**Kick-off: baby wipe warmer**

Parents changing a baby at night want a warm, moist wipe without hunting for it. We need a table-top wipe warmer that holds one refill pack and gives one wipe at a time. Plan for 60,000 a year.

**Use**
- It takes a soft refill pack of 170 x 100 x 80 mm, weighing 8 N.
- From cold, in a room of 22 °C, the upper six wipes reach 40 °C within an hour. This must hold as the pack empties.
- If the temperature control fails, no wipe exceeds 60 °C.
- Wipes stay moist for two weeks of normal use.
- One finger opens the dispensing lid. The warmer's front must not lift, even at the last wipe. The lid stays open by itself and comes off for washing.
- From the front, a parent can see roughly how much is left and whether the heat is on. A soft light helps at night.

**Limits**
- Closed, without the plug: at most 270 x 190 x 135 mm.
- At most 850 g without wipes and adapter.
- It runs from our stock adapter: 12 V DC, 1 A, with a 5.5 x 2.1 mm barrel plug.
- The open lid withstands 20 N at its edge. Whatever the thumb works to open the warmer for refilling withstands 50 N at the end of its travel.
- Household safety to IEC 60335-1. Expect spilt water, wipe lotion and daily wiping down.

**Cost**
Factory cost is at most 9 euros without the adapter. Spend nothing on parts or tool movements that the user would not miss.

**Who makes it**
We are a small-appliance firm with our own plastics moulding, printing, welding and final assembly. Regular suppliers cover turned, cast and pressed metal, rubber goods, springs, wire, textiles, glass, die-cut sheet, motors, heating elements, electronics assembly, plating and packaging.

**Design reasoning**

## What an hour and 10 W can heat

The adapter gives 12 W. I allow 10 W for the heater, which is 0.83 A, and leave the rest for controls and lights.

Warming the whole pack from 22 to 45 °C takes about 0.8 kg x 4.2 kJ/kg K x 23 K = 77 kJ, or more than two hours at 10 W. In one hour, heat soaks about √(1.4×10⁻⁷ m²/s x 3600 s) = 22 mm into wet wipes. So the heat must enter where the next wipe leaves.

| Question | Option | Verdict |
|---|---|---|
| Heat | From below | Loses: 80 mm of wet stack lies between heater and next wipe |
| | **From above, round the outlet** | Chosen: the next wipes warm first |
| Contact as the pack empties | Heater that rides down on the stack | Loses: a live lead flexes in the wet space |
| | Sprung plate under the pack | Fits in the 16 mm of height left, but adds a plate, springs and guides |
| | **Two elastic straps under the pack** | Chosen for cost: two small mouldings |
| Controls | In the base | Loses: heater current must cross a wet joint that the user opens |
| | **In the cover, with the heater** | Chosen: no contact crosses the joint |

A control bay beside the tub would also break the length limit: a 32 mm board and a 2.5 mm wall added to 236.4 mm make 270.9 mm. The board lies in the cover instead, above one end of the pack. The price is that the power cord moves with the cover at refilling.

## Lifting a pack that gets lighter

Each strap is 8 x 0.5 mm silicone, 182 mm between the centres of its eyes. Round a full pack it runs about 170 + 2 x 80 = 330 mm, a stretch of some 80%. At an estimated 0.58 MPa, four legs of 4 mm² lift 9.3 N against 8 N of wipes. The pull falls with the stack, to an estimated 1 N for the last 10 mm, which weigh about as much. Those last wipes may hang 2 mm clear. The straps must therefore be moulded shorter, so that they are already stretched on their hooks; the length has to be worked out, as they will also squeeze a full pack harder, and as silicone slackens in weeks of warmth, which the 9.3 N leaves out.

The foil heater has wide areas at its ends but only 8.7 mm strips in front of and behind the outlet. A 0.8 mm aluminium spreader evens this out. Heat then crosses 2 mm of ABS to the wipes, and 8 mm of foam covers the heater. The middle of the wipes, under the outlet, lies some 35 mm from the heater's edge, too far for an hour's soak of 22 mm. The outlet must shrink so that heater and spreader can close in; how far, and whether 10 W still warms the larger heated face within the hour, has to be found in a warm-up test, and wipes will be harder to reach.

The controller holds the heater at 50 °C. A 60 °C thermostat and an 85 °C thermal fuse lie in series with it, so neither depends on the controller.

## A wet space with no holes in it

Locks and a window pierce the body, so the body cannot hold water itself. A separate closed tub does. Four 6 mm holes drain the room round it.

A silicone gasket on the cover stands 4 mm high when free, and its lip closes onto the tub's rim in a 3 mm gap, a 25% squeeze. Inside that seal the cover's underplate has only the outlet. A silicone membrane with a curved slit is to hold back the next wipe, and its beaded rim keeps water from the electronics.

## Locking a cover that carries the pack

Snap catches would make the user jerk the cover free with 8 N of wipes hanging from it. A slider at each end separates unlocking from lifting.

Each slider moves 7 mm. Its tongue runs 6 mm over a lug on the cover when locked and clears it by 1 mm when open. Ramps on both gather a cover that sits up to 3 mm high. A moulded finger with a bead holds the slider at either end, so no return spring is needed.

The finger bends 0.8 mm over about 9.75 mm at 1.8 mm thick: 1.5 x 1.8 x 0.8 / 9.75² = 2.3% strain. Acetal takes that repeatedly; ABS would not.

## Opening the lid before the warmer lifts

The empty warmer weighs 7.1 N. Its rear feet stand 59 mm behind the middle and the lid's lip is 145 mm in front of them, so the front lifts at 7.1 x 59 / 145 = 2.9 N. Ballast would help, but 850 g leaves room for only 125 g. The catch has to be light instead. With a 19° ramp I estimate 2.4 N to free it, between 2.0 and 2.8 N.

The lid turns 105° on two split 5 mm pivots moulded onto it. A separate pin would be another part to buy and fit. O-rings of 1.2 mm cord, squeezed into 0.95 mm, brake the hinge with an estimated 40 N mm against about 27 N mm from the lid's weight.

The pivots' seats are open above, with necks 0.2 mm narrower than the pivot on each side. The undercut strips from the mould without lifters, which serves the cost aim, and the lid pulls off for washing.

With 20 N at the lip, about 142 mm from the hinge, the 42 x 3.5 mm tab sees roughly 2,840 / 86 = 33 MPa. The thin edges of the lid's skirt see more, so I choose polycarbonate and will test it.

## Pieces and how they are made

At 60,000 a year, moulds pay for every shaped plastic piece.

| Piece | Material | Process and what it asks |
|---|---|---|
| Body, cover shell | ABS, 2.5 and 2.2 mm | Injection moulding; draft, lock notches open to the rim, one slide each |
| Underplate | ABS | Injection moulding; low shrinkage keeps the warm face flat; a slide at each end for lug and hooks |
| Tub | Translucent PP, 1.6 mm | Injection moulding; round corners, central gate |
| Window, indicator lens, night light diffuser | Clear-grade ABS, tinted or opal | Injection moulding; the same plastic family welds to body and shell |
| Flip lid | Tinted PC | Injection moulding; slides for pivots and catch |
| Lock slider (2) | Acetal | Injection moulding; one shape for both ends |
| Membrane, gasket, straps (2) | Silicone, 45 Shore A for the membrane, 30 for the rest | Compression moulding; flash kept off the sealing faces |
| Spreader | Aluminium 1050-H14 | Pierced and blanked in one stroke |
| Insulation | Closed-cell foam | Steel-rule die; webs wider than the thickness |
| Control board | FR4 | Etched, surface-mounted, reflowed |
| Touch springs (2) | Nickel-plated spring steel | Coiled, soldered to the board |

Bought parts are the film heater, thermistor, thermostat, thermal fuse, jack with nut and washer, O-rings, feet and 2.9 x 9.5 mm thread-forming screws. One screw size serves tub, board and cover.

## Assembly

1. Weld the window into the body. Drop in the sliders, then the tub, which traps them. Drive two screws from below and stick on the feet.
2. Bond spreader, heater, sensors and foam to the underplate. Add straps and gasket.
3. With the shell upside down, weld in the lens and diffuser, fit the jack, plug in the leads and screw down the board.
4. Lay the membrane on the well and close the cover with eight screws, all outside the gasket.
5. Snap in the lid with its O-rings. Set the cover on the body, lock it, and test current, keys and temperature.

## Check against the brief

| Target | Verdict |
|---|---|
| 270 x 190 x 135 mm | Met: 236.4 x 168.5 x 119 mm over grips and lip |
| 850 g | Met: 725 g |
| Pack 170 x 100 x 80 mm | Met: 81 mm under the warm face, 80.5 mm after the strap |
| 12 V, 1 A, 5.5 x 2.1 mm plug | Met: heater and night light take 0.86 A |
| Six wipes at 40 °C in an hour | Not met. Estimate: 45 °C at the top and 41 °C at the sixth, but only under the heater and in contact. A 3 mm sag costs about 6 K and would miss; so do the last wipes, 2 mm clear, at 41 - 4 = 37 °C, and the middle under the outlet |
| 60 °C after a control fault | To be tested; estimate 53 °C |
| Moist for two weeks | To be tested |
| One wipe at a time | To be tested; the slit must suit the wipes' fold |
| One finger, front stays down | Not met at worst: 2.8 N for the catch and (40 + 27) / 142 = 0.5 N for brake and lid make 3.3 N against 2.9 N. The catch must overlap less |
| Lid stays open, comes off | To be tested; about 20 N pulls it off |
| 20 N on the open lid | To be tested; the two stops in the shell see about 240 N each. The rear one, met at a slant, also lifts the lid with 240 x sin 15° = 62 N, and the necks hold only 20 N. Unless friction surely holds the rest, even wet, necks or stop must change |
| 50 N on a slider | Met: 50 / (10 x 2.2) = 2.3 MPa where knob meets body, at both ends, against some 40 MPa for ABS |
| Remaining wipes, heat indicator, night light | To be tested through the tinted parts |
| IEC 60335-1 | To be tested |
| 9 euros | Not costed; straps, moulded pivots and open seats serve it, but parts and assembly must be priced before release |

Weak spots still open:
- The locks' 0.3 mm of play can cut the gasket's squeeze to about 18%.
- The lid closes round the outlet plastic on plastic, without a soft seal. It needs one if wipes dry out within the two weeks.
- A slider at the loose end of its tolerance may need only 4 N.
- The ABS warm face needs a soak test in lotion, and another plastic if it cracks.
- Shell and underplate keep some sharp inside corners, and the moulds of body and lid some steep shut-offs.
- Board, thermostat and cover screws leave little room for robot assembly.

I have not yet drawn the smaller outlet, the shorter straps or the lighter catch in the model that follows. All three hold up its release, because without them some wipes stay cold and the front may lift.

design.py (build123d, millimetres) builds the pieces and their assembly, and ends with product, the parts list, where each made piece names the folder of its shop programs. Its other words: bodies: what moves as one, the first standing still; joins: how the copies of a body hold; joints: a tree, each at 0 in the pose drawn; after: joints that move first; holds_by: the pair that keeps a setting, or hand, or load; stops: copies that meet at the end of a range; followers: pushed along until they touch; springs: their two ends; cables: drawn only; order: each copy with the way it comes from, and how far; show: about six seconds of the product at work; comes_out: pulls right out; bends: pressed aside as the other moves; limbs: a latch, tab or flap that bends as part of its piece; carries: the load of its use; yearly: how many are made in a year; spec: the ratings, loads, sizes and flows of such a product; turn: leaves its place by turning; aside: pushed off its place meanwhile.

FILE: design.py
"""Top-heated wipe warmer: a body with tub and slide locks, and a lift-off cover with heater, controls and flip lid."""
import math
from functools import cache

from build123d import *


# Plan and heights
HALF_L, HALF_W = 117.5, 82.5
FLAT, R_SIDE, R_END = 42, 100, 50  # half of the straight front, and the two arcs of each corner
BASE, SEAM, TOP = 1.5, 90, 119
DRAFT, PLAY = 1, 0.25
GATE_GAP = 0.7  # room for the vestiges of the window's and the underplate's gates
# Body and window
BODY_WALL, BODY_LEAN, R_BOTTOM, RIM_BREAK = 2.5, 1.8, 9, 0.5
WINDOW_W, WINDOW_H, WINDOW_R, WINDOW_SLANT = 82, 62.5, 32, 6
LEDGE, REBATE, PANE = 7, 1.3, 2
PEG, PEGS = (5, 2.4), [(0, -59, 0), (-36.5, -10, 90), (36.5, -10, 90)]  # across, down from the seam, turn
FEET, FOOT_D, FOOT_H = (140, 118), 12, 2
DRAINS, DRAIN_D = (200, 22), 6
# Slide locks
SLIDER_L, SLIDER_H, KNOB_IN, STROKE = 39, 11.5, 2.4, 7
GRIPS, GRIP_PITCH, GRIP, GRIP_H = 5, 6.5, (8, 2.2), 0.9
WING_L, WING_H, WING_IN, WING_T, SLIDER_PLAY = 53, 10, 3.4, 2.1, 0.2
TONGUE_W, TONGUE_T, TONGUE_IN, RAMP = 7, 2.4, 9.8, (2.2, 1.5)
FINGER_W, FINGER_L, FINGER_T, DETENT_R, DETENT, APRON_W, LEG_W = 10, 11, 1.8, 2, 0.8, 45, 10
LUG_IN, LUG_T, LUG_STEM, LUG_FOOT, LUG_NOSE, LUG_CLEAR = 6.3, 2.6, 7, 4, 3, 1
GUIDE_Y, GUIDE_IN, REST_Y, REST_IN, RIB_T, RIB_DRAFT = 17.5, 10, 33, 5.7, 1, 0.55  # the body's ribs behind the sliders and under the tub's rim
# Tub and gasket
TUB_WALL, TUB_IN, TUB_LEAN, TUB_R, TUB_FLOOR, TUB_RIM = 1.6, 14, 1.5, 5, 6.1, 88
TUB_SCREWS, TUB_PLAY, TUB_DRAW = [(-92, 0), (92, 0)], 0.6, 0.3  # the screws spring the floors together, and so draw the rim onto its rests
GASKET_IN, GASKET_W, GASKET_BACK, GASKET_H, GASKET_LIP, RIB = 15, 3, 1.6, 4, 0.85, 1.2
# Cover shell and flip lid
WALL, COVER_LEAN, R_SHOULDER = 2.2, 2, 23
LID_W, LID_T, LID_BACK, LID_R, LIP, LIP_T = 82, 2.2, 49, 14, 3.5, 1.5
CHANNEL_IN, CHANNEL_Z, SKIRT, SKIRT_END = 2.5, 114, 1.8, -52
TAB_W, TAB_T, KNUCKLE, HINGE_Y, SWING, BACK_GAP = 42, 3.5, 5, 55.5, 105, 0.8
RAKE = 20  # the lid's back swings clear of the channel's edge
PIVOT_D, PIVOT_L, PIVOT_SLIT, SEAT_D, NECK_W, NECK_L = 5, 3.5, 1.6, 5.1, 4.6, 1
HUB, HEEL_FACE = 3.9, 0.5
RING_CORD, RING_GAP, TAB_PLAY = 1.2, 0.95, 0.35  # O-rings that brake the hinge
CATCH_W, CATCH_H, CATCH, CATCH_RAMP, CATCH_WALL = 14, 5.3, 1.3, 19, 1.2  # overlaps by 0.7 across the lid's swing
WELL, WELL_Z, WELL_DRAFT = (56, 66, 16), 103, 3
MEMBRANE_T, SLIT_R, SLIT_Y, SLIT_ARC, SLIT_W = 1.5, 14, -2, 150, 1
SEAL_H, SEAL_IN, SEAL_OUT, COLLAR = 3, 1.6, 3.75, 3.3  # the membrane's rim, and the collar round it, from the well's outline
KEY_X, KEY_Y, KEY_PITCH, LENS = 73, -4, 30, (11, 6)
LAMP_X, LAMP, FLANGE_T = 36.5, (34, 5), 1.2  # night light, under the lid's right edge
JACK_X, JACK_Y, JACK_Z, SCOOP_W = 46, 75, 101.5, 16
JACK_D, JACK_L, JACK_HOLE, NUT_T, WASHER_T = 8, 13, 8.2, 4, 0.8  # 5.5 x 2.1 barrel jack with M8 x 1 neck
# Inside the cover
PLATE_Z, PLATE_T, WARM_Z, SPIGOT_Z = 91, 2, 88.7, 85
SIDE_SCREWS, END_SCREWS = (132, 143.5), (220, 42)  # all outside the gasket
SCREW_D, SCREW_L, PILOT, CLEAR_D, BOSS_D, RECESS_D = 2.9, 9.5, 2.3, 3.2, 6, 7
STRAP_Y, STRAP_SPAN, STRAP_W, STRAP_T, EYE_D, EYE_T = 25, 182, 8, 0.5, 10, 1.5
HOOK, HOOK_STEM = (7, 7, 1), 3
SPREADER, SPREADER_T, DOWEL_X, DOWEL_D, DOWEL_HOLE = (164, 102, 30), 0.8, 76, 3, 3.8
HEATER, HEATER_T, FOAM_T, FOAM_WINDOW = (144, 98, 28), 0.3, 8, (10, 14, 3)
FUSE, BEAD, THERMOSTAT = (6.5, 6, 2.7, 3.6), (6, 3.5, 1.5, 2), (15, 5.4, 2.4, 2.5)  # sizes and lead pitches
LEADS_X, LEADS_Y, HEATER_TABS = 54, 16, [(46, 11.5), (50, 11.5)]
BOARD, BOARD_T, BOARD_Z, BOARD_SCREWS = (32, 96, 2), 1.6, 106.4, (23, 84)
ARM_W, ARM_END = 26, LAMP_X - 3 - KEY_X  # the board's arm, which carries the night light
SOCKET_X, SOCKETS = -9.5, {"supply": 32, "heater": 22, "sensor": 18}  # on the board
SPRING_D, SPRING_WIRE, SPRING_FREE = 9, 0.4, 12

ROOF, HINGE_Z = TOP - WALL, TOP - KNUCKLE
STOP = KNUCKLE * math.tan(math.radians(SWING / 2))  # the open lid leans on an edge so far behind its axis
HEEL, CHEEK_X = STOP - PLAY, TAB_W / 2 + PLAY - RING_GAP
CATCH_SEAT, PLATE_BACK = (CATCH_W + 2, 2 * (CATCH + 0.5), 0.5), HALF_W - WALL - GATE_GAP
RIM_UNDER, SEAT_Z = TUB_RIM - TUB_WALL, WELL_Z - MEMBRANE_T
SLIDER_BACK, TONGUE_TOP = WING_IN + WING_T, RIM_UNDER - SLIDER_PLAY
LUG_TIP, LUG_ROOT = STROKE / 2 - TONGUE_W / 2 - LUG_CLEAR, -STROKE / 2 - TONGUE_W / 2 - 0.5
LUG_W, LUG_SEAT = LUG_TIP - LUG_ROOT + LUG_STEM, TONGUE_TOP - TONGUE_T - SLIDER_PLAY / 2
LUGS = [(x * (HALF_L - LUG_IN - LUG_T / 2), LUG_TIP - LUG_W / 2) for x in (-1, 1)]
SPREADER_Z = WARM_Z + PLATE_T
HEATER_Z = SPREADER_Z + SPREADER_T
FOAM_Z = HEATER_Z + HEATER_T
FUSE_AT, BEAD_AT, THERMOSTAT_AT = (1, 1), (1, -1), (-1, 1)  # their quarters of the heater
WINDOWS = [(x * (LEADS_X - FOAM_WINDOW[0] / 2), y * LEADS_Y) for x, y in (FUSE_AT, BEAD_AT, THERMOSTAT_AT)]
BOARD_TOP = BOARD_Z + BOARD_T
KEYS, LENS_Y = (KEY_Y - KEY_PITCH, KEY_Y), KEY_Y + KEY_PITCH
LOW, HIGH = (Align.CENTER, Align.CENTER, Align.MIN), (Align.CENTER, Align.CENTER, Align.MAX)
CUT = Mode.SUBTRACT
ENDS = [Rot(0, 0, 0), Rot(0, 0, 180)]
FRONT = Plane(Pos(0, -HALF_W, SEAM) * Rot(90 + BODY_LEAN, 0, 0))  # the body's leaning front wall
CATCH_AT = Pos(0, CHANNEL_IN - HALF_W)
JACK_AT = Pos(JACK_X, JACK_Y, JACK_Z) * Rot(DRAFT - 90, 0, 0)


def tan(degrees):
    return math.tan(math.radians(degrees))


def corners(length, width):
    return [(x * length / 2, y * width / 2) for x in (-1, 1) for y in (-1, 1)]


def grown(size, by):
    return size[0] + 2 * by, size[1] + 2 * by, size[2] + by


SPREADER_HOLE, HEATER_HOLE = grown(WELL, COLLAR + 3), grown(WELL, COLLAR + 4)  # round the outlet chimney
PAN, SCREWS = grown(SPREADER, 2), corners(*SIDE_SCREWS) + corners(*END_SCREWS)


def outline(inset, z):
    """The product's plan at height z, drawn in by inset."""
    side, run = Vector(FLAT, HALF_W - R_SIDE), HALF_L - R_END - FLAT
    way = Vector(run, math.sqrt((R_SIDE - R_END) ** 2 - run**2)).normalized()
    a, b = Vector(FLAT, HALF_W - inset), side + way * (R_SIDE - inset)
    c = Vector(HALF_L - inset, side.Y + way.Y * (R_SIDE - R_END))
    with BuildLine() as line:
        RadiusArc(a, b, R_SIDE - inset)
        RadiusArc(b, c, R_END - inset)
        mirror(about=Plane.YZ)
        mirror(about=Plane.XZ)
        for s in (1, -1):
            Line((-a.X, s * a.Y), (a.X, s * a.Y))
            Line((s * c.X, -c.Y), (s * c.X, c.Y))
    return Face(line.wire()).moved(Pos(0, 0, z))


@cache
def hull(inset, z0, z1, lean=0, radius=0):
    """A solid on the plan that leans in from z0 to z1, where its edge is rounded."""
    with BuildPart() as part:
        loft([outline(inset, z0), outline(inset + abs(z1 - z0) * tan(lean), z1)], ruled=True)
        if radius:
            fillet(part.edges().group_by(Axis.Z)[-1 if z1 > z0 else 0], radius)
    return part.part


def pad(size, z0, z1, draft=DRAFT):
    """A block of size (x, y, corner radius) at z0 that narrows toward z1."""
    with BuildPart() as part:
        for z, by in ((z0, 0), (z1, -abs(z1 - z0) * tan(draft))):
            with BuildSketch(Plane.XY.offset(z)):
                RectangleRounded(*grown(size, by))
        loft(ruled=True)
    return part.part


def post(d, z0, z1, draft=DRAFT):
    """A round post, d across at z0, that narrows toward z1."""
    with BuildPart(Plane.XY.offset(z0)) as part:
        high = abs(z1 - z0)
        Cone(d / 2, d / 2 - high * tan(draft), high, align=LOW, rotation=(180 * (z1 < z0), 0, 0))
    return part.part


def blend(part, z, radius):
    """Rounds the edges that the last feature left at height z."""
    fillet(part.edges(Select.LAST).filter_by_position(Axis.Z, z - 0.01, z + 0.01), radius)


def window_shape(inset):
    """The U of the window, hanging from the seam."""
    top, deep = WINDOW_W / 2 - inset, WINDOW_H - inset
    low = top - deep * tan(WINDOW_SLANT)
    with BuildSketch() as sketch:
        Polygon((-top, 0), (-low, -deep), (low, -deep), (top, 0), align=None)
        fillet(sketch.vertices().group_by(Axis.Y)[0], WINDOW_R - inset)
    return sketch.sketch


def body_solid(depth):
    """All of the body that lies deeper than this under its outside."""
    return hull(depth, SEAM, BASE + depth, BODY_LEAN, R_BOTTOM - depth)


def lock_seats():
    """The sliders' notches, each with two detent grooves under it."""
    with BuildPart() as part:
        with Locations(*[end * Pos(HALF_L - BODY_WALL, 0) for end in ENDS]):
            add(pad((4 * BODY_WALL, SLIDER_L + STROKE + 0.1, 0.5), SEAM - SLIDER_H, SEAM + 1, -0.6))
        with Locations(*[end * Pos(HALF_L, 0, SEAM) * Rot(0, BODY_LEAN, 0) for end in ENDS]):
            with Locations(*[(DETENT - DETENT_R - BODY_WALL, y * STROKE / 2) for y in (-1, 1)]):
                Cylinder(DETENT_R + 0.1, SEAM - TONGUE_TOP + WING_H + FINGER_L + 1, align=HIGH)
    return part.part


def make_body():
    with BuildPart() as ribs:  # guides behind the sliders, and rests for the tub's rim
        with Locations(*corners(2 * HALF_L, 2 * GUIDE_Y)):
            add(pad((2 * GUIDE_IN, RIB_T, 0.3), TONGUE_TOP - WING_H / 2, BASE, -RIB_DRAFT))
        with Locations((-HALF_L, 0), (HALF_L, 0)):
            add(pad((2 * (SLIDER_BACK + SLIDER_PLAY), WING_L, 1), TONGUE_TOP - WING_H - FINGER_L - 1, SEAM, -RIB_DRAFT), mode=CUT)
        with Locations(*corners(2 * HALF_L, 2 * REST_Y)):
            add(pad((2 * REST_IN, RIB_T, 0.3), RIM_UNDER, BASE, -RIB_DRAFT))
        add(body_solid(BODY_WALL / 2), mode=Mode.INTERSECT)
    with BuildPart() as part:
        add(body_solid(0))
        chamfer(part.edges().group_by(Axis.Z)[-1], RIM_BREAK)
        add(body_solid(BODY_WALL), mode=CUT)
        add(lock_seats(), mode=CUT)
        add(ribs.part)
        with BuildSketch(FRONT):
            add(window_shape(0))
        extrude(amount=REBATE, both=True, mode=CUT)
        with BuildSketch(FRONT):
            add(window_shape(LEDGE))
            with Locations(*[Location((x, y), turn) for x, y, turn in PEGS]):
                Rectangle(*PEG)
        extrude(amount=-2 * BODY_WALL, mode=CUT)
        with Locations(*TUB_SCREWS):
            add(post(RECESS_D + 4, BASE + BODY_WALL, TUB_FLOOR - TUB_DRAW))
            blend(part, BASE + BODY_WALL, 1)
            add(post(RECESS_D, BASE, TUB_FLOOR - PLATE_T), mode=CUT)
            add(post(CLEAR_D + TUB_PLAY, BASE, TUB_FLOOR), mode=CUT)
        with Locations(*corners(*DRAINS)):  # drain and air the room round the tub
            add(post(DRAIN_D, BASE, BASE + BODY_WALL + 1), mode=CUT)
        with Locations(*corners(*FEET)):
            add(post(FOOT_D + 0.6, BASE, FOOT_H), mode=CUT)
    return part.part


def make_window():
    with BuildPart() as part:
        extrude(window_shape(0.15), -REBATE)
        extrude(window_shape(LEDGE + PLAY), -PANE)
        with BuildSketch():
            with Locations(*[Location((x, y), turn) for x, y, turn in PEGS]):
                Rectangle(PEG[0] - 2 * PLAY, PEG[1] - 2 * PLAY)
        extrude(amount=-BODY_WALL)
    return part.part


def make_slider():
    """Origin: on the seam, in the body's outer face; x points outward."""
    top, back = TONGUE_TOP - SEAM, SLIDER_BACK
    face, under, tip = -0.2, top - TONGUE_T, top - WING_H - FINGER_L
    neck = SLIDER_H - SLIDER_PLAY + top
    with BuildPart() as part:
        with BuildSketch(Plane.YZ.offset(-KNOB_IN)):
            with Locations((0, -0.05 - SLIDER_H / 2)):
                RectangleRounded(SLIDER_L, SLIDER_H - 2 * SLIDER_PLAY - 0.1, 0.5)
        extrude(amount=KNOB_IN + face, taper=DRAFT)
        with BuildSketch(Plane.YZ.offset(-WING_IN)):
            with Locations((0, top - neck / 2)):
                RectangleRounded(SLIDER_L, neck, 0.5)
        extrude(amount=WING_IN - KNOB_IN)
        with BuildSketch(Plane.YZ.offset(-WING_IN)):  # wings, behind the body's wall
            with Locations((0, top - WING_H / 2)):
                RectangleRounded(WING_L, WING_H, 1)
        extrude(amount=-WING_T)
        with BuildSketch(Plane.YZ.offset(-back)):  # cored out from behind
            with Locations((0, under - 1.7)):
                RectangleRounded(SLIDER_L - 4, 3, 1)
        extrude(amount=back - KNOB_IN, taper=DRAFT, mode=CUT)
        with BuildSketch(Plane.YZ.offset(-back)):  # tongue, ramped both ways to suit either end
            w, (run, rise) = TONGUE_W / 2, RAMP
            Polygon((w, top), (-w, top), (-w, under + rise), (run - w, under), (w - run, under), (w, under + rise), align=None)
        extrude(amount=back - TONGUE_IN, taper=0.6)
        with BuildSketch(Plane.XY.offset(tip)):  # spring finger with its bead, between two legs that the body's guides back at the bead's height
            with Locations((FINGER_T / 2 - back, 0)):
                Rectangle(FINGER_T, APRON_W)
                Rectangle(FINGER_T, APRON_W - 2 * LEG_W, mode=CUT)
                Rectangle(FINGER_T, FINGER_W)
        extrude(amount=FINGER_L)
        with BuildSketch(Plane.XY.offset(tip)):
            with Locations((DETENT - DETENT_R - BODY_WALL + tip * tan(BODY_LEAN), 0)):
                Circle(DETENT_R)
            split(bisect_by=Plane.YZ.offset(FINGER_T - back))
        extrude(amount=2.5)
        with BuildSketch(Plane.YZ.offset(face)):  # grip ribs
            with Locations((0, -SLIDER_H / 2)), GridLocations(GRIP_PITCH, 0, GRIPS, 1):
                SlotOverall(*GRIP, rotation=90)
        extrude(amount=GRIP_H)
        fillet(part.edges().group_by(Axis.X)[-1], GRIP_H - 0.1)
    return part.part


def tub_solid(depth):
    return hull(TUB_IN - TUB_WALL + depth, TUB_RIM, TUB_FLOOR + depth, TUB_LEAN, TUB_R + TUB_WALL - depth)


def lug_slots():
    """Flared slots in the tub's rim, which lead the lock lugs in."""
    return [pad((LUG_T + 1.8, LUG_W + 2, 0.5), RIM_UNDER, TUB_RIM, -15).moved(Pos(x, y)) for x, y in LUGS]


def make_tub():
    # Holds the wipes; its rim lies on the body's ribs, carries the gasket and covers the locks
    with BuildPart() as part:
        add(tub_solid(0))
        add(hull(BODY_WALL + TUB_PLAY, TUB_RIM, RIM_UNDER, BODY_LEAN))
        fillet(part.edges(Select.NEW).filter_by_position(Axis.Z, RIM_UNDER - 0.01, RIM_UNDER + 0.01), 0.8)
        add(tub_solid(TUB_WALL), mode=CUT)
        blend(part, TUB_RIM, 0.7)
        add(lug_slots(), mode=CUT)
        with Locations(*TUB_SCREWS):  # closed bosses keep the tub tight
            add(post(BOSS_D + 0.4, TUB_FLOOR + TUB_WALL, TUB_FLOOR + SCREW_L + 0.5))
            blend(part, TUB_FLOOR + TUB_WALL, 0.8)
            add(post(PILOT + 0.1, TUB_FLOOR, TUB_FLOOR + SCREW_L - 1, 0.5), mode=CUT)
    return part.part


def dome(inset, top):
    return hull(inset, SEAM, top, COVER_LEAN, R_SHOULDER - inset)


def lid_plan(by, back, rake=0):
    """The lid's outline, grown at its sides, as a drafted prism through the cover; its back may rake forward."""
    with BuildPart() as part:
        for down in (0, TOP - SEAM + 1):
            with BuildSketch(Plane.XY.offset(TOP - down)), Locations((0, back - HALF_L - down * tan(rake))):
                RectangleRounded(*grown((LID_W + 2 * by, 2 * HALF_L, LID_R + by), -down * tan(0.6)))
        loft(ruled=True)
    return part.part


@cache
def cover_solid(depth):
    """All of the cover that lies deeper than this under its outside."""
    back, step = HINGE_Y + STOP, HINGE_Y + HEEL_FACE - KNUCKLE * tan(DRAFT)
    with BuildPart() as channel:
        add(lid_plan(PLAY + depth, LID_BACK + BACK_GAP + depth))
        add(dome(CHANNEL_IN + depth, CHANNEL_Z - depth), mode=CUT)
    with BuildPart() as part:
        add(dome(depth, TOP - depth))
        add(channel.part, mode=CUT)
        for front, deep in ((LID_BACK, HUB + 0.5), (step, STOP)):  # closed trough for the hinge, with a step that stops the lid's heel
            with Locations((0, (front + back) / 2)):
                add(pad(grown((TAB_W + 2 * TAB_PLAY, back - front, 0.35), depth), TOP, HINGE_Z - deep - depth), mode=CUT)
        with Locations(JACK_AT * Rot(90 - DRAFT, 0, 0) * Pos(0, 10)):  # flat seat for the jack
            add(pad(grown((SCOOP_W, 20, 2), depth + (TOP - JACK_Z) * tan(DRAFT)), TOP - JACK_Z, -6 - depth), mode=CUT)
    return part.part


def pivot_seats(depth):
    """The blocks round the lid's pivots, this deep beyond their seats."""
    size = (TAB_W + 2 * (PIVOT_L + PLAY), SEAT_D + 0.3, 0.2)
    return pad(grown(size, depth), ROOF + 0.3, HINGE_Z - PIVOT_D / 2 - depth).moved(Pos(0, HINGE_Y))


def catch_seat():
    # A blind pocket for the lid's catch, open below
    return pad(CATCH_SEAT, SEAM, SEAM + CATCH_H, 3).moved(CATCH_AT)


def gate_relief():
    # A pocket in the underside of the lid's front edge, over the window's gate
    return pad((9, 2.6, 0.5), SEAM, SEAM + GATE_GAP, 5).moved(Pos(0, 0.8 - HALF_W))

def make_shell():
    with BuildPart() as bosses:  # for the underplate, under the shoulder
        with Locations(*SCREWS):
            add(post(BOSS_D, PLATE_Z + PLATE_T, TOP, -0.6))
        add(dome(WALL / 2, TOP - WALL / 2), mode=Mode.INTERSECT)
    with BuildPart() as pilots:
        with Locations(*SCREWS):
            add(post(PILOT + 0.1, PLATE_Z + PLATE_T, TOP, 0.5))
        add(dome(WALL + 0.1, ROOF - 0.1), mode=Mode.INTERSECT)
    backing = pad(grown(CATCH_SEAT, CATCH_WALL), SEAM, SEAM + 10, -DRAFT).moved(CATCH_AT)  # keeps the catch's pocket closed toward the inside
    with BuildPart() as part:
        add(cover_solid(0))
        add(cover_solid(WALL).cut(pivot_seats(WALL - 0.4), backing), mode=CUT)
        add(pad(grown(WELL, WALL), CHANNEL_Z, WELL_Z, WELL_DRAFT))
        blend(part, CHANNEL_Z - WALL, 1)
        add(pad(WELL, CHANNEL_Z, WELL_Z, WELL_DRAFT), mode=CUT)
        blend(part, CHANNEL_Z, 1)
        for width, length in ((SEAT_D, PIVOT_L - NECK_L), (NECK_W, PIVOT_L + PLAY)):  # seats, open above, with necks that the pivots' tips snap through
            with BuildSketch(Plane.YZ), Locations((HINGE_Y, HINGE_Z)):
                w, mouth = width / 2, SEAT_D / 2 + 0.1
                Circle(SEAT_D / 2)
                Polygon((-w, 0), (w, 0), (w, 1.4), (mouth, KNUCKLE), (-mouth, KNUCKLE), (-w, 1.4), align=None)
            extrude(amount=TAB_W / 2 + length, both=True, mode=CUT)
        add(catch_seat(), mode=CUT)
        for x, y, z, size, turn in ((KEY_X, LENS_Y, TOP, LENS, 0), (LAMP_X, 0, CHANNEL_Z, LAMP, 90)):  # openings for lens and diffuser
            with BuildSketch(Plane.XY.offset(z)), Locations((x, y)):
                SlotOverall(*size, rotation=turn)
            extrude(amount=-WALL, mode=CUT)
        with Locations((JACK_X, JACK_Y, JACK_Z)):
            Cylinder(JACK_HOLE / 2, 3 * WALL, rotation=(90, 0, 0), mode=CUT)
        add(bosses.part)
        add(pilots.part, mode=CUT)
        places = [Pos(KEY_X + x, y) for x, y in corners(*BOARD_SCREWS)]
        add([place * post(BOSS_D, BOARD_TOP, ROOF + 0.8, -0.6) for place in places])
        fillet(part.edges(Select.NEW), 0.6)
        add([place * post(PILOT + 0.1, BOARD_TOP, ROOF, 0.5) for place in places], mode=CUT)
    return part.part


def make_lid():
    with BuildPart() as hollow:
        add(lid_plan(-SKIRT, LID_BACK - SKIRT - 1.4))
        with Locations((0, SKIRT_END - HALF_W / 2)):  # no skirt on the curved front, which springs
            add(pad((2 * LID_W, HALF_W, 2), SEAM, TOP))
        add(dome(LID_T, TOP - LID_T), mode=Mode.INTERSECT)
    with BuildPart() as part:
        add(dome(0, TOP))
        add(lid_plan(0, LID_BACK, RAKE), mode=Mode.INTERSECT)
        add(dome(CHANNEL_IN, CHANNEL_Z), mode=CUT)
        add(hollow.part, mode=CUT)
        split(bisect_by=Plane.XY.offset(SEAM + PLAY))
        add(pad(grown(WELL, 2.6), TOP - LID_T, CHANNEL_Z).cut(pad(grown(WELL, 1.3), TOP - LID_T, CHANNEL_Z, -DRAFT)))  # rib that lands round the well and shuts it
        with BuildSketch(Plane.YZ), Locations((HINGE_Y, HINGE_Z)):  # hinge tab; its heel meets the trough's step as its top meets the edge
            front = LID_BACK - 2 - HINGE_Y
            Circle(HEEL)
            with Locations(Rot(0, 0, SWING - 90 + DRAFT) * Pos(0, HEEL_FACE)):
                Rectangle(4 * HEEL, 2 * HEEL, align=(Align.CENTER, Align.MAX), mode=CUT)
            Polygon((front, 0), (0, 0), (0, KNUCKLE), (front, KNUCKLE), align=None)
            with Locations((HEEL - 0.8, KNUCKLE)):
                Rectangle(4 * HEEL, TAB_T, align=Align.MAX, mode=Mode.INTERSECT)
        extrude(amount=TAB_W / 2, both=True)
        for side in (-1, 1):  # cheeks, each with a seat for an O-ring and a pivot that is split to spring
            cheek = Plane((side * CHEEK_X, HINGE_Y, HINGE_Z), x_dir=(0, 1, 0), z_dir=(1, 0, 0))
            with BuildSketch(cheek):
                Circle(HUB)
                Polygon((-HUB, 0), (HUB, 0), (HUB, 2), (-HEEL, 2), align=None)
            extrude(amount=-side * LID_T)
            with BuildSketch(cheek):
                Circle(HUB + 0.1)
            extrude(amount=side * RING_GAP, mode=CUT)
            with BuildSketch(cheek):
                Circle(PIVOT_D / 2)
                Rectangle(PIVOT_SLIT, 2 * PIVOT_D, mode=CUT)
            extrude(amount=side * (TAB_W / 2 + PIVOT_L - CHEEK_X))
        with BuildSketch(Plane.YZ):  # the plate thickens toward the tab
            Polygon((LID_BACK - 2, TOP - 1), (LID_BACK - 18, TOP - 1), (LID_BACK - 18, TOP - LID_T), (LID_BACK - 2, TOP - TAB_T), align=None)
        extrude(amount=TAB_W / 2 + 5, both=True)
        with BuildSketch(Plane.XY.offset(SEAM + PLAY)):  # finger lip
            with BuildLine():
                w = LID_W / 2 - 1
                ThreePointArc((-w, -HALF_W - 0.6), (0, -HALF_W - LIP), (w, -HALF_W - 0.6))
                Polyline((w, -HALF_W - 0.6), (w, 1 - HALF_W), (-w, 1 - HALF_W), (-w, -HALF_W - 0.6))
            make_face()
        extrude(amount=LIP_T)
        with BuildSketch(Plane.YZ):  # catch, ramped both ways
            y, z = CHANNEL_IN + CATCH_H * tan(COVER_LEAN) + CATCH - HALF_W, SEAM + PLAY
            knee, root = SEAM + CATCH_H - 0.1 - CATCH / tan(CATCH_RAMP), CATCH + 0.9
            Polygon((y - root, z), (y - 0.8, z), (y, z + 0.9), (y, knee), (y - root, knee + root / tan(CATCH_RAMP)), align=None)
        extrude(amount=CATCH_W / 2, both=True)
        add(gate_relief(), mode=CUT)
    return part.part


def make_membrane():
    with BuildPart() as part:
        with BuildSketch():
            RectangleRounded(*grown(WELL, SEAL_IN))
            with BuildLine(mode=Mode.PRIVATE) as slit:
                CenterArc((0, SLIT_Y - SLIT_R), SLIT_R, 90 - SLIT_ARC / 2, SLIT_ARC)
            SlotArc(slit.wire(), SLIT_W, mode=CUT)
        extrude(amount=-MEMBRANE_T)
        path = part.faces().sort_by(Axis.Z)[-1].outer_wire()
        with BuildSketch(Plane.YZ), Locations((WELL[1] / 2, 0)):  # rim with a bead, squeezed between the well's wall and the collar
            side = COLLAR - 0.3
            Polygon((SEAL_IN, -MEMBRANE_T), (side, -MEMBRANE_T), (side, 0), (SEAL_OUT, 1.2), (SEAL_OUT, 1.8), (side, SEAL_H - 0.5), (SEAL_IN, SEAL_H - 0.5), align=None)
        sweep(path=path)
    return part.part


def make_lens():
    with BuildPart() as part:
        with BuildSketch():
            RectangleRounded(LENS[0] + 5, LENS[1] + 5, 3)
        extrude(amount=-FLANGE_T)
        with BuildSketch():
            SlotOverall(LENS[0] - 0.3, LENS[1] - 0.3)
        extrude(amount=WALL)
        add(pad((LENS[0] - 2, 2.6, 1), -FLANGE_T, BOARD_TOP + 1.6 - ROOF))  # light guide down to the status lamp
    return part.part


def make_diffuser():
    # Lets the night light out through the channel's floor, so that the lid glows
    with BuildPart() as part:
        with BuildSketch():
            RectangleRounded(LAMP[0] + 4, LAMP[1] + 4, 3, rotation=90)
        extrude(amount=-FLANGE_T)
        with BuildSketch():
            SlotOverall(LAMP[0] - 0.3, LAMP[1] - 0.3, rotation=90)
        extrude(amount=WALL)
    return part.part


def lug_notches(length):
    """The room for a tongue in each lock lug, over a ramped foot."""
    with BuildPart() as part:
        with BuildSketch(Plane.YZ.offset(HALF_L - LUG_IN - LUG_T - 0.5)):
            run, rise = RAMP
            Polygon((LUG_ROOT, LUG_SEAT), (LUG_TIP - run, LUG_SEAT), (LUG_TIP + run, LUG_SEAT - 2 * rise), (LUG_TIP + run, PLATE_Z - 1), (LUG_ROOT, PLATE_Z - 1), align=None)
        extrude(amount=length)
        mirror(about=Plane.YZ)
    return part.part


def hook_necks(length):
    """The room for a strap's eye round the stem of each hook, and on outward through the spigot."""
    with BuildPart() as part:
        with BuildSketch(Plane.YZ.offset((STRAP_SPAN - HOOK_STEM) / 2)), Locations((-STRAP_Y, WARM_Z - EYE_T / 2), (STRAP_Y, WARM_Z - EYE_T / 2)):
            Rectangle(HOOK[1] + 1, EYE_T + 0.4)
        extrude(amount=length, taper=-RIB_DRAFT)
        with BuildSketch(), Locations((STRAP_SPAN / 2 - 1, -STRAP_Y), (STRAP_SPAN / 2 - 1, STRAP_Y)):
            RectangleRounded(HOOK_STEM + 2, HOOK_STEM, 1)
        extrude(amount=PLATE_Z, mode=CUT)
        mirror(about=Plane.YZ)
    return part.part


def make_underplate():
    # Closes the cover from below; its warm face has no hole but the outlet
    top = PLATE_Z + PLATE_T
    with BuildPart() as lips:  # centre the cover in the body's corners
        with BuildSketch(Plane.YZ), Locations((HALF_W - BODY_WALL - PLAY, PLATE_Z)):
            Polygon((0, 0), (0, -1), (-1.2, -2.5), (-1.6, -2.5), (-1.65, 0), align=None)
        sweep(path=outline(BODY_WALL + PLAY, PLATE_Z).outer_wire())
        Box(LID_W + 14, 2 * HALF_W, TOP, align=LOW, mode=CUT)
        Box(2 * HALF_L, 2 * STRAP_Y + 14, TOP, align=LOW, mode=CUT)
    with BuildPart() as part:
        add(hull(WALL + PLAY, PLATE_Z, top, COVER_LEAN))
        split(bisect_by=Plane.XZ.offset(-PLATE_BACK))  # the gated rear edge stands off the shell
        add(lips.part)
        with Locations((0, -HALF_W, PLATE_Z)):  # clears the lid's channel
            Box(LID_W + 2 * (WALL + 2 * PLAY), 2 * (CHANNEL_IN + WALL + 0.35), PLATE_T, align=LOW, mode=CUT)
        with BuildSketch(Plane.XY.offset(PLATE_Z)), Locations(CATCH_AT):  # clears the wall behind the lid's catch
            RectangleRounded(*grown(CATCH_SEAT, CATCH_WALL + 0.35))
        extrude(amount=PLATE_T, mode=CUT)
        for inset, z in ((GASKET_IN - GASKET_W - RIB, PLATE_Z - GASKET_BACK), (GASKET_IN, SPIGOT_Z)):  # the gasket's groove
            add(hull(inset, PLATE_Z, z, DRAFT))
            add(hull(inset + RIB, PLATE_Z, z, -DRAFT), mode=CUT)
        add(pad(grown(PAN, PLATE_T), PLATE_Z, WARM_Z, 3))  # the warm face, level with the hooks
        blend(part, WARM_Z, 1.5)
        add(pad(PAN, top, SPREADER_Z, 3), mode=CUT)
        blend(part, SPREADER_Z, 0.8)
        add(pad(grown(WELL, COLLAR + PLATE_T + 0.1), SPREADER_Z, WELL_Z + SEAL_H))  # outlet chimney, with a shelf and a collar for the membrane
        blend(part, SPREADER_Z, 0.5)
        add(pad(grown(WELL, COLLAR + 0.1), WARM_Z, SEAT_Z - PLATE_T), mode=CUT)
        blend(part, WARM_Z, 1)
        add(pad(grown(WELL, -1.5), SEAT_Z - PLATE_T, SEAT_Z), mode=CUT)
        add(pad(grown(WELL, COLLAR), SEAT_Z, WELL_Z + SEAL_H, -DRAFT), mode=CUT)
        blend(part, WELL_Z + SEAL_H, 0.6)
        with Locations(*SCREWS):
            add(post(CLEAR_D + 0.2, PLATE_Z, top), mode=CUT)
        with Locations(*corners(STRAP_SPAN - HOOK_STEM + HOOK[0], 2 * STRAP_Y)):  # hooks for the straps
            add(pad(HOOK, PLATE_Z, SPIGOT_Z, 0.6))
            add(pad(grown(HOOK, -0.8), top, PLATE_Z + 0.1), mode=CUT)
        add(hook_necks(2 * HOOK[0]), mode=CUT)
        with Locations((-DOWEL_X, 0), (DOWEL_X, 0)):
            add(post(DOWEL_D, SPREADER_Z, SPREADER_Z + 2))
        for x, y in LUGS:  # lock lugs, with noses that find the tub's slots
            add(pad((LUG_T, LUG_W, 0.4), PLATE_Z, LUG_SEAT - LUG_FOOT, 0.6).moved(Pos(x, y)))
            blend(part, PLATE_Z, 0.6)
            end = part.faces().filter_by_position(Axis.Z, LUG_SEAT - LUG_FOOT - 0.01, LUG_SEAT - LUG_FOOT + 0.01).sort_by_distance((x, y, 0))[0]
            with BuildSketch(Plane.XY.offset(LUG_SEAT - LUG_FOOT - LUG_NOSE), mode=Mode.PRIVATE) as tip, Locations((x, y)):
                RectangleRounded(1, LUG_W - 4, 0.3)
            loft([end, tip.sketch.face()], ruled=True)
        add(lug_notches(LUG_T + 1), mode=CUT)
    return part.part


def make_gasket():
    # A back whose two ridges grip in the groove, and a thin lip that leans out at 45 degrees
    reach = GASKET_H - GASKET_BACK
    with BuildPart() as part:
        with BuildSketch(Plane.YZ):
            with Locations((HALF_W - GASKET_IN + 0.1, 0)):
                w = GASKET_W - 0.2
                Polygon((0, 0), (-0.35, -GASKET_BACK / 2), (0, -GASKET_BACK), (reach, -GASKET_H), (reach + GASKET_LIP, -GASKET_H), (GASKET_LIP, -GASKET_BACK),
                        (w, -GASKET_BACK), (w + 0.35, -GASKET_BACK / 2), (w, 0), align=None)
        sweep(path=outline(GASKET_IN, 0).outer_wire())
    return part.part


def make_strap():
    # Drawn without a pack, along which it stretches to lift it lightly against the warm face
    ends = (-STRAP_SPAN / 2, 0), (STRAP_SPAN / 2, 0)
    with BuildPart() as part:
        with BuildSketch():
            Rectangle(STRAP_SPAN, STRAP_W)
        extrude(amount=-STRAP_T)
        with Locations(*ends):  # eyes, stretched over the hooks
            add(post(EYE_D, 0, -EYE_T, 20))
        with BuildSketch(), Locations(*ends):
            RectangleRounded(HOOK_STEM, HOOK_STEM, 0.6)
        extrude(amount=-EYE_T, mode=CUT)
    return part.part


def make_spreader():
    # Evens out the heat
    with BuildPart() as part:
        with BuildSketch():
            RectangleRounded(*SPREADER)
            RectangleRounded(*SPREADER_HOLE, mode=CUT)
            with Locations((-DOWEL_X, 0), (DOWEL_X, 0)):
                Circle(DOWEL_HOLE / 2, mode=CUT)
        extrude(amount=SPREADER_T)
    return part.part


def make_heater():
    # A foil round the outlet, with two solder tabs
    with BuildPart() as part:
        with BuildSketch():
            RectangleRounded(*HEATER)
            RectangleRounded(*HEATER_HOLE, mode=CUT)
        extrude(amount=HEATER_T)
        with Locations(*[(x, y, HEATER_T) for x, y in HEATER_TABS]):
            Cylinder(1.2, 0.5, align=LOW)
    return part.part


def make_insulation():
    # Keeps the heat from the board and presses fuse, thermostat and thermistor onto the heater; windows for their leads
    with BuildPart() as part:
        with BuildSketch():
            RectangleRounded(*HEATER)
            RectangleRounded(*HEATER_HOLE, mode=CUT)
            with Locations(*WINDOWS):
                RectangleRounded(*FOAM_WINDOW, mode=CUT)
        extrude(amount=FOAM_T)
    return part.part


def make_board():
    # Under the keys, the lens and the diffuser
    with BuildPart() as part:
        with BuildSketch() as plan:
            Rectangle(*BOARD[:2])
            Rectangle(-ARM_END, ARM_W, align=(Align.MAX, Align.CENTER))
            fillet(plan.vertices(), BOARD[2])
            with Locations(*corners(*BOARD_SCREWS)):
                Circle(CLEAR_D / 2, mode=CUT)
        extrude(amount=BOARD_T)
    return part.part


def make_spring():
    # Carries a touch key from the shell to the board
    with BuildPart() as part:
        with BuildSketch():
            Circle(SPRING_D / 2)
            Circle(SPRING_D / 2 - SPRING_WIRE, mode=CUT)
        extrude(amount=ROOF - BOARD_TOP)
    return part.part


def make_leaded(length, width, high, pitch):
    """A small flat part with two leads, which leave it at the origin toward -x."""
    with BuildPart() as part:
        Box(length, width, high, align=(Align.MIN, Align.CENTER, Align.MIN))
        with Locations(*[Pos(0, y * pitch / 2, high / 2) * Rot(0, -90, 0) for y in (-1, 1)]):
            Cylinder(0.3, 3, align=LOW)
    return part.part


def make_screw():
    with BuildPart() as part:
        with BuildSketch(Plane.XZ):
            r = SCREW_D / 2
            Polygon((0, -SCREW_L), (0.3, -SCREW_L), (r, 2.3 - SCREW_L), (r, 0), (2.75, 0), (2.75, 1.4), (1.8, 2.4), (0, 2.4), align=None)
        revolve(axis=Axis.Z)
    return part.part


def make_jack():
    with BuildPart() as part:
        Cylinder(5, 2, align=LOW)
        Cylinder(JACK_D / 2, 8, align=HIGH)
        Cylinder(3.25, JACK_L, align=HIGH)
        with Locations((0, 0, 2)):
            Cylinder(2.85, 10, align=HIGH, mode=CUT)
            Cylinder(1, 10, align=HIGH)
    return part.part


def make_nut():
    with BuildPart() as part:
        with BuildSketch():
            RegularPolygon(6.5, 6, major_radius=False)
            Circle(JACK_D / 2, mode=CUT)
        extrude(amount=NUT_T)
    return part.part


def make_washer():
    with BuildPart() as part:
        Cylinder(7.5, WASHER_T, align=LOW)
        Cylinder(4.2, WASHER_T, align=LOW, mode=CUT)
    return part.part


def make_ring():
    with BuildPart() as part:
        Torus((PIVOT_D + RING_CORD) / 2, RING_CORD / 2)
    return part.part


def make_foot():
    return post(FOOT_D, 0, -FOOT_H, 17)


def on_heater(x, y):
    return Pos(x * LEADS_X, y * LEADS_Y, FOAM_Z) * Rot(0, 0, 180 * (x < 0))


if __name__ == "__main__":
    slider, screw, strap = make_slider(), make_screw(), make_strap()
    spring, ring, foot = make_spring(), make_ring(), make_foot()
    upward = Rot(180, 0, 0)
    assembly = Compound(children=[
        Location() * make_body(),  # Body-1
        FRONT.location * make_window(),  # Window-1
        *[Pos(0, -STROKE / 2) * end * Pos(HALF_L, 0, SEAM) * slider for end in ENDS],  # Lock slider
        Location() * make_tub(),  # Tub-1
        *[Pos(x, y, FOOT_H) * foot for x, y in corners(*FEET)],  # Foot
        Location() * make_shell(),  # Cover shell-1
        Location() * make_lid(),  # Flip lid-1
        *[Pos(x * (CHEEK_X + RING_GAP / 2), HINGE_Y, HINGE_Z) * Rot(0, 90, 0) * ring for x in (-1, 1)],  # Friction ring
        Pos(KEY_X, LENS_Y, ROOF) * make_lens(),  # Indicator lens-1
        Pos(LAMP_X, 0, CHANNEL_Z - WALL) * make_diffuser(),  # Night light diffuser-1
        Pos(0, 0, WELL_Z) * make_membrane(),  # Outlet membrane-1
        Location() * make_underplate(),  # Underplate-1
        Pos(0, 0, PLATE_Z) * make_gasket(),  # Rim gasket-1
        *[Pos(0, y, WARM_Z) * strap for y in (-STRAP_Y, STRAP_Y)],  # Pack strap
        Pos(0, 0, SPREADER_Z) * make_spreader(),  # Heat spreader-1
        Pos(0, 0, HEATER_Z) * make_heater(),  # Film heater-1
        Pos(0, 0, FOAM_Z) * make_insulation(),  # Insulation-1
        on_heater(*FUSE_AT) * make_leaded(*FUSE),  # Thermal fuse-1
        on_heater(*THERMOSTAT_AT) * make_leaded(*THERMOSTAT),  # Thermostat-1
        on_heater(*BEAD_AT) * make_leaded(*BEAD),  # Thermistor-1
        Pos(KEY_X, 0, BOARD_Z) * make_board(),  # Control board-1
        *[Pos(KEY_X, y, BOARD_TOP) * spring for y in KEYS],  # Touch spring
        JACK_AT * make_jack(),  # Power jack-1
        JACK_AT * Pos(0, 0, -WALL - WASHER_T) * make_washer(),  # Lock washer-1
        JACK_AT * Pos(0, 0, -WALL - WASHER_T - NUT_T) * make_nut(),  # Jack nut-1
        *[Pos(x, y, TUB_FLOOR - PLATE_T) * upward * screw for x, y in TUB_SCREWS],  # Tub screw
        *[Pos(KEY_X + x, y, BOARD_Z) * upward * screw for x, y in corners(*BOARD_SCREWS)],  # Board screw
        *[Pos(x, y, PLATE_Z) * upward * screw for x, y in SCREWS],  # Cover screw
    ])


def copies(name, count):
    return [f"{name}-{n + 1}" for n in range(count)]


def made(folder, material, finish):
    return {"folder": folder, "material": material, "finish": finish}


def put(names, way, travel):
    return {"put": names, "from": way, "travel": travel}


def wire(colour, *points):
    """An insulated lead inside the cover."""
    ways = [list((Vector(b) - Vector(a)).normalized()) for a, b in zip([points[0], *points], [*points[1:], points[-1]])]
    return {"d": 1.2, "finish": f"{colour} plastic", "through": [["cover", list(p), w] for p, w in zip(points, ways)]}


def to_socket(name, pole):
    """The last points of a lead, up to its pole on the board."""
    y = SOCKETS[name] + pole
    return (KEY_X - BOARD[0] / 2 - 6, y, BOARD_TOP + 1), (KEY_X + SOCKET_X, y, BOARD_TOP + 0.6)

def from_lead(place, size, pole):
    """The first points of a lead, from a part on the heater up through the insulation."""
    x, y, z = place[0], place[1] * LEADS_Y + pole * size[3] / 2, FOAM_Z + size[2] / 2
    return (x * (LEADS_X - 3), y, z), (x * (LEADS_X - 5), y, z + 1), (x * (LEADS_X - 5), y, OVER_FOAM)


def round_chimney(pole):
    """A lead of the thermostat, as far as the heater's right half."""
    y = HEATER[1] / 2 - 6 + pole
    return *from_lead(THERMOSTAT_AT, THERMOSTAT, pole), (-LAMP_X - pole, y, OVER_FOAM), (LAMP_X + pole, y, OVER_FOAM)


def spare(name, pole):
    """A loop of lead on the insulation, so that it can be plugged in before the board is screwed down."""
    y, z, r = LEADS_Y, OVER_FOAM + 2, SOCKETS[name] + pole - 8
    return (KEY_X, y - r, z), (KEY_X + r, y, z), (KEY_X, y + r, z), (KEY_X - BOARD[0] / 2 - 9, SOCKETS[name] + pole, z + 2), *to_socket(name, pole)


OVER_FOAM = FOAM_Z + FOAM_T + 1
WHITE, UP, DOWN = "#f0f3ea plastic", [0, 0, 1], [0, 0, -1]
JACK_AXIS = list(Plane(JACK_AT).z_dir)
LID = ["Flip lid-1", *copies("Friction ring", 2)]
HEATING = ["Heat spreader-1", "Film heater-1", "Thermal fuse-1", "Thermostat-1", "Thermistor-1", "Insulation-1"]
LOCKS = {"right lock": "Lock slider-1", "left lock": "Lock slider-2"}
UNLOCKED, LIFT = dict.fromkeys(LOCKS, STROKE), 90  # a full pack under the cover clears the rim
COVER_SCREWS, LIGHTS = copies("Cover screw", len(SCREWS)), ["Indicator lens-1", "Night light diffuser-1"]
FINGER_ROOT = TONGUE_TOP - SEAM - WING_H

product = {
    "name": "Top-heated wipe warmer",
    "yearly": 60000,
    "pieces": {
        "Body": made("body", "ABS", WHITE),
        "Window": made("window", "ABS", "#003c82 clear"),  # this, the lens and the diffuser are the clear grade, MABS
        "Lock slider": made("slider", "acetal (POM)", WHITE),
        "Tub": made("tub", "PP", "clear"),
        "Cover shell": made("shell", "ABS", WHITE),
        "Flip lid": made("lid", "PC", "#0a84ff clear"),
        "Indicator lens": made("lens", "ABS", "#1e2823 clear"),
        "Night light diffuser": made("diffuser", "ABS", "#ffffff clear"),
        "Outlet membrane": made("membrane", "silicone", "white silicone"),
        "Underplate": made("underplate", "ABS", WHITE),
        "Rim gasket": made("gasket", "silicone", "white silicone"),
        "Pack strap": made("strap", "silicone", "white silicone"),
        "Heat spreader": made("spreader", "aluminium 1050-H14", "aluminium"),
        "Insulation": made("insulation", "foam", "dark grey foam"),
        "Control board": made("board", "FR4", "green"),
        "Touch spring": made("spring", "spring steel", "nickel"),
        "Film heater": {"bought": "etched-foil film heater 12 V 10 W, self-adhesive", "material": "PET", "finish": "#c8872a plastic", "grams": 6},
        "Thermal fuse": {"bought": "thermal fuse 85 C 2 A, radial", "finish": "white plastic", "grams": 0.5},
        "Thermostat": {"bought": "bimetal thermostat TB02 60 C 2 A, normally closed", "finish": "white plastic", "grams": 1},
        "Thermistor": {"bought": "NTC thermistor 10 kohm with leads", "finish": "black plastic", "grams": 0.3},
        "Power jack": {"bought": "JACK 5.5x2.1"},
        "Lock washer": {"bought": "DIN 6798 A serrated lock washer 8.4", "material": "stainless steel 304", "grams": 0.8},  # its teeth are left off
        "Jack nut": {"bought": "ISO4035 M8x1"},
        "Friction ring": {"bought": f"ORING {PIVOT_D}x{RING_CORD}", "material": "silicone", "finish": "white silicone"},
        "Foot": {"bought": f"FOOT {FOOT_D}x{FOOT_H}", "finish": "#d0d0d0 rubber"},
        **{name: {"bought": f"TAPPING {SCREW_D}x{SCREW_L}", "material": "stainless steel 304"} for name in ("Tub screw", "Board screw", "Cover screw")},
    },
    "bodies": {
        "base": ["Body-1"],
        **{name: [copy] for name, copy in LOCKS.items()},
        "cover": ["Cover shell-1", *LIGHTS, "Outlet membrane-1", "Underplate-1", "Rim gasket-1", "Control board-1", "Power jack-1", "Lock washer-1", "Jack nut-1", *HEATING,
                  *copies("Pack strap", 2), *copies("Touch spring", 2), *copies("Board screw", 4), *COVER_SCREWS],
        "lid": LID,
    },
    "joins": [
        ["Window-1", "Body-1", "weld"], *[[copy, "Cover shell-1", "weld"] for copy in LIGHTS],  # ultrasonic; the ridges that melt away are left off
        ["Rim gasket-1", "Underplate-1", "press"], ["Flip lid-1", "Cover shell-1", "snap"],
        ["Heat spreader-1", "Underplate-1", "glue"], ["Film heater-1", "Heat spreader-1", "glue"],  # elastic transfer tape, drawn with no thickness
        *[[copy, "Film heater-1", "glue"] for copy in HEATING[2:]],
        *[[copy, "Body-1", "glue"] for copy in copies("Foot", 4)],
        *[[copy, "Underplate-1", "snap"] for copy in copies("Pack strap", 2)],
        *[[copy, "Control board-1", "solder"] for copy in copies("Touch spring", 2)],
    ],
    "joints": [
        *[{"name": name, "type": "slide", "on": "base", "moves": name, "at": [x * HALF_L, 0, SEAM - SLIDER_H / 2], "axis": [0, 1, 0], "range": [0, STROKE], "holds_by": [copy, "Body-1"]}
          for x, (name, copy) in zip((1, -1), LOCKS.items())],
        {"name": "lift", "type": "slide", "on": "base", "moves": "cover", "at": [0, 0, SEAM], "axis": UP, "range": [0, LIFT], "comes_out": True, "holds_by": "hand", "after": UNLOCKED},
        {"name": "flip", "type": "hinge", "on": "cover", "moves": "lid", "at": [0, HINGE_Y, HINGE_Z], "axis": [-1, 0, 0], "range": [0, SWING], "holds_by": ["Friction ring-1", "Cover shell-1"]},
    ],
    "limbs": [
        *[{"name": f"{name} finger", "of": copy, "box": [[-7, -FINGER_W / 2 - 0.5, FINGER_ROOT - FINGER_L - 1], [0, FINGER_W / 2 + 0.5, FINGER_ROOT - 0.1]],
           "at": [x * (HALF_L + FINGER_T / 2 - SLIDER_BACK), -STROKE / 2, SEAM + FINGER_ROOT], "axis": [0, x, 0], "range": [0, 5.5]} for x, (name, copy) in zip((1, -1), LOCKS.items())],
        {"name": "catch", "of": "Flip lid-1", "box": [[-LID_W, -HALF_W - 5, SEAM], [LID_W, SKIRT_END - 6, TOP + 1]], "at": [0, SKIRT_END - 6, TOP - LID_T / 2], "axis": [-1, 0, 0], "range": [0, 2.5]},  # the whole curved front bends
    ],
    "followers": [
        *[{"joint": f"{name} finger", "between": [f"{name} finger", "Body-1"], "toward": -1} for name in LOCKS],
        {"joint": "catch", "between": ["catch", "Cover shell-1"], "toward": -1},
    ],
    "stops": [
        *[{"joint": name, "at": at, "between": [copy, "Body-1"]} for name, copy in LOCKS.items() for at in (0, STROKE)],
        {"joint": "lift", "at": 0, "between": ["Cover shell-1", "Body-1"]},
        *[{"joint": "flip", "at": at, "between": ["Flip lid-1", "Cover shell-1"]} for at in (0, SWING)],
    ],
    "bends": [["Rim gasket-1", "Tub-1"]],
    "springs": [{"copy": copy, "from": ["cover", [KEY_X, y, BOARD_TOP]], "to": ["cover", [KEY_X, y, ROOF]]} for copy, y in zip(copies("Touch spring", 2), KEYS)],
    "cables": [
        *[wire(colour, (JACK_X + 2 * pole, JACK_Y - JACK_L, JACK_Z), (JACK_X + 2 * pole, JACK_Y - JACK_L - 5, JACK_Z), (JACK_X + 2 * pole, SOCKETS["supply"] + 7, BOARD_Z), *to_socket("supply", pole)) for colour, pole in (("red", 1), ("black", -1))],
        wire("red", *round_chimney(1), (LEADS_X, 2 * LEADS_Y, OVER_FOAM), *spare("heater", 1)),
        wire("red", *round_chimney(-1), *from_lead(FUSE_AT, FUSE, 1)[::-1]),
        wire("red", *from_lead(FUSE_AT, FUSE, -1)[:2], (*HEATER_TABS[0], FOAM_Z + 0.5)),
        wire("black", (*HEATER_TABS[1], FOAM_Z + 0.5), (*HEATER_TABS[1], OVER_FOAM), *spare("heater", -1)),
        *[wire("white", *from_lead(BEAD_AT, BEAD, pole), *spare("sensor", pole)) for pole in (1, -1)],
    ],
    "order": [
        {"put": ["Body-1"]},
        put(["Window-1"], list(FRONT.z_dir), 20),
        put(copies("Lock slider", 2), UP, 40),
        put(["Tub-1"], UP, 100),
        put(copies("Tub screw", 2), DOWN, 20),
        put(copies("Foot", 4), DOWN, 10),
        {"group": "electronics", "steps": [{"put": ["Control board-1"]}, put(copies("Touch spring", 2), UP, 15)]},
        {"group": "warm plate", "steps": [
            {"put": ["Underplate-1"]}, *[put([copy], UP, 25) for copy in HEATING],
            put(copies("Pack strap", 2), DOWN, 20), put(["Rim gasket-1"], DOWN, 20)]},
        {"group": "lid", "steps": [{"put": ["Flip lid-1"]}, *[put([copy], [x, 0, 0], 10) for x, copy in zip((-1, 1), LID[1:])]]},
        {"group": "cover", "steps": [  # built upside down
            {"put": ["Cover shell-1"]}, put(LIGHTS, DOWN, 35),
            put(["Power jack-1"], JACK_AXIS, 25),
            *[{"put": [copy], "path": [[-12 * v for v in JACK_AXIS], [0, 0, -30]]} for copy in ("Lock washer-1", "Jack nut-1")],
            put(["@electronics"], DOWN, 35), put(copies("Board screw", 4), DOWN, 30),
            put(["Outlet membrane-1"], DOWN, 20), put(["@warm plate"], DOWN, 40), put(COVER_SCREWS, DOWN, 40),
            {**put(["@lid"], UP, 35), "turn": {"at": [0, HINGE_Y, HINGE_Z], "axis": [-1, 0, 0], "angle": 10}}]},  # snapped in ajar, then shut
        {**put(["@cover"], UP, 30), "aside": {copy: [0, STROKE, 0] for copy in LOCKS.values()}},
    ],
    "show": [
        {"light": True, "seconds": 0.5},
        {"move": {"flip": SWING}, "seconds": 1.3}, {"move": {"flip": 0}, "seconds": 1},
        {"move": UNLOCKED, "seconds": 0.6}, {"move": {"lift": LIFT}, "seconds": 1.1}, {"move": {"lift": 0}, "seconds": 1},
        {"move": dict.fromkeys(LOCKS, 0), "seconds": 0.6},
    ],
    "carries": [{"on": copies("Pack strap", 2), "newtons": 8}],  # a full pack
    "spec": {"size": [2 * HALF_L, 2 * HALF_W, TOP], "grams": 725, "volts": 12, "watts": 10, "hot": {"Film heater-1": 50},  # the controller's setting; the upper wipes are 5 to 9 degrees cooler
             "loads": [{"joint": "flip", "newtons": 20}, *[{"joint": name, "newtons": 50} for name in LOCKS]]},  # a finger on the open lid, a thumb on a slider
}
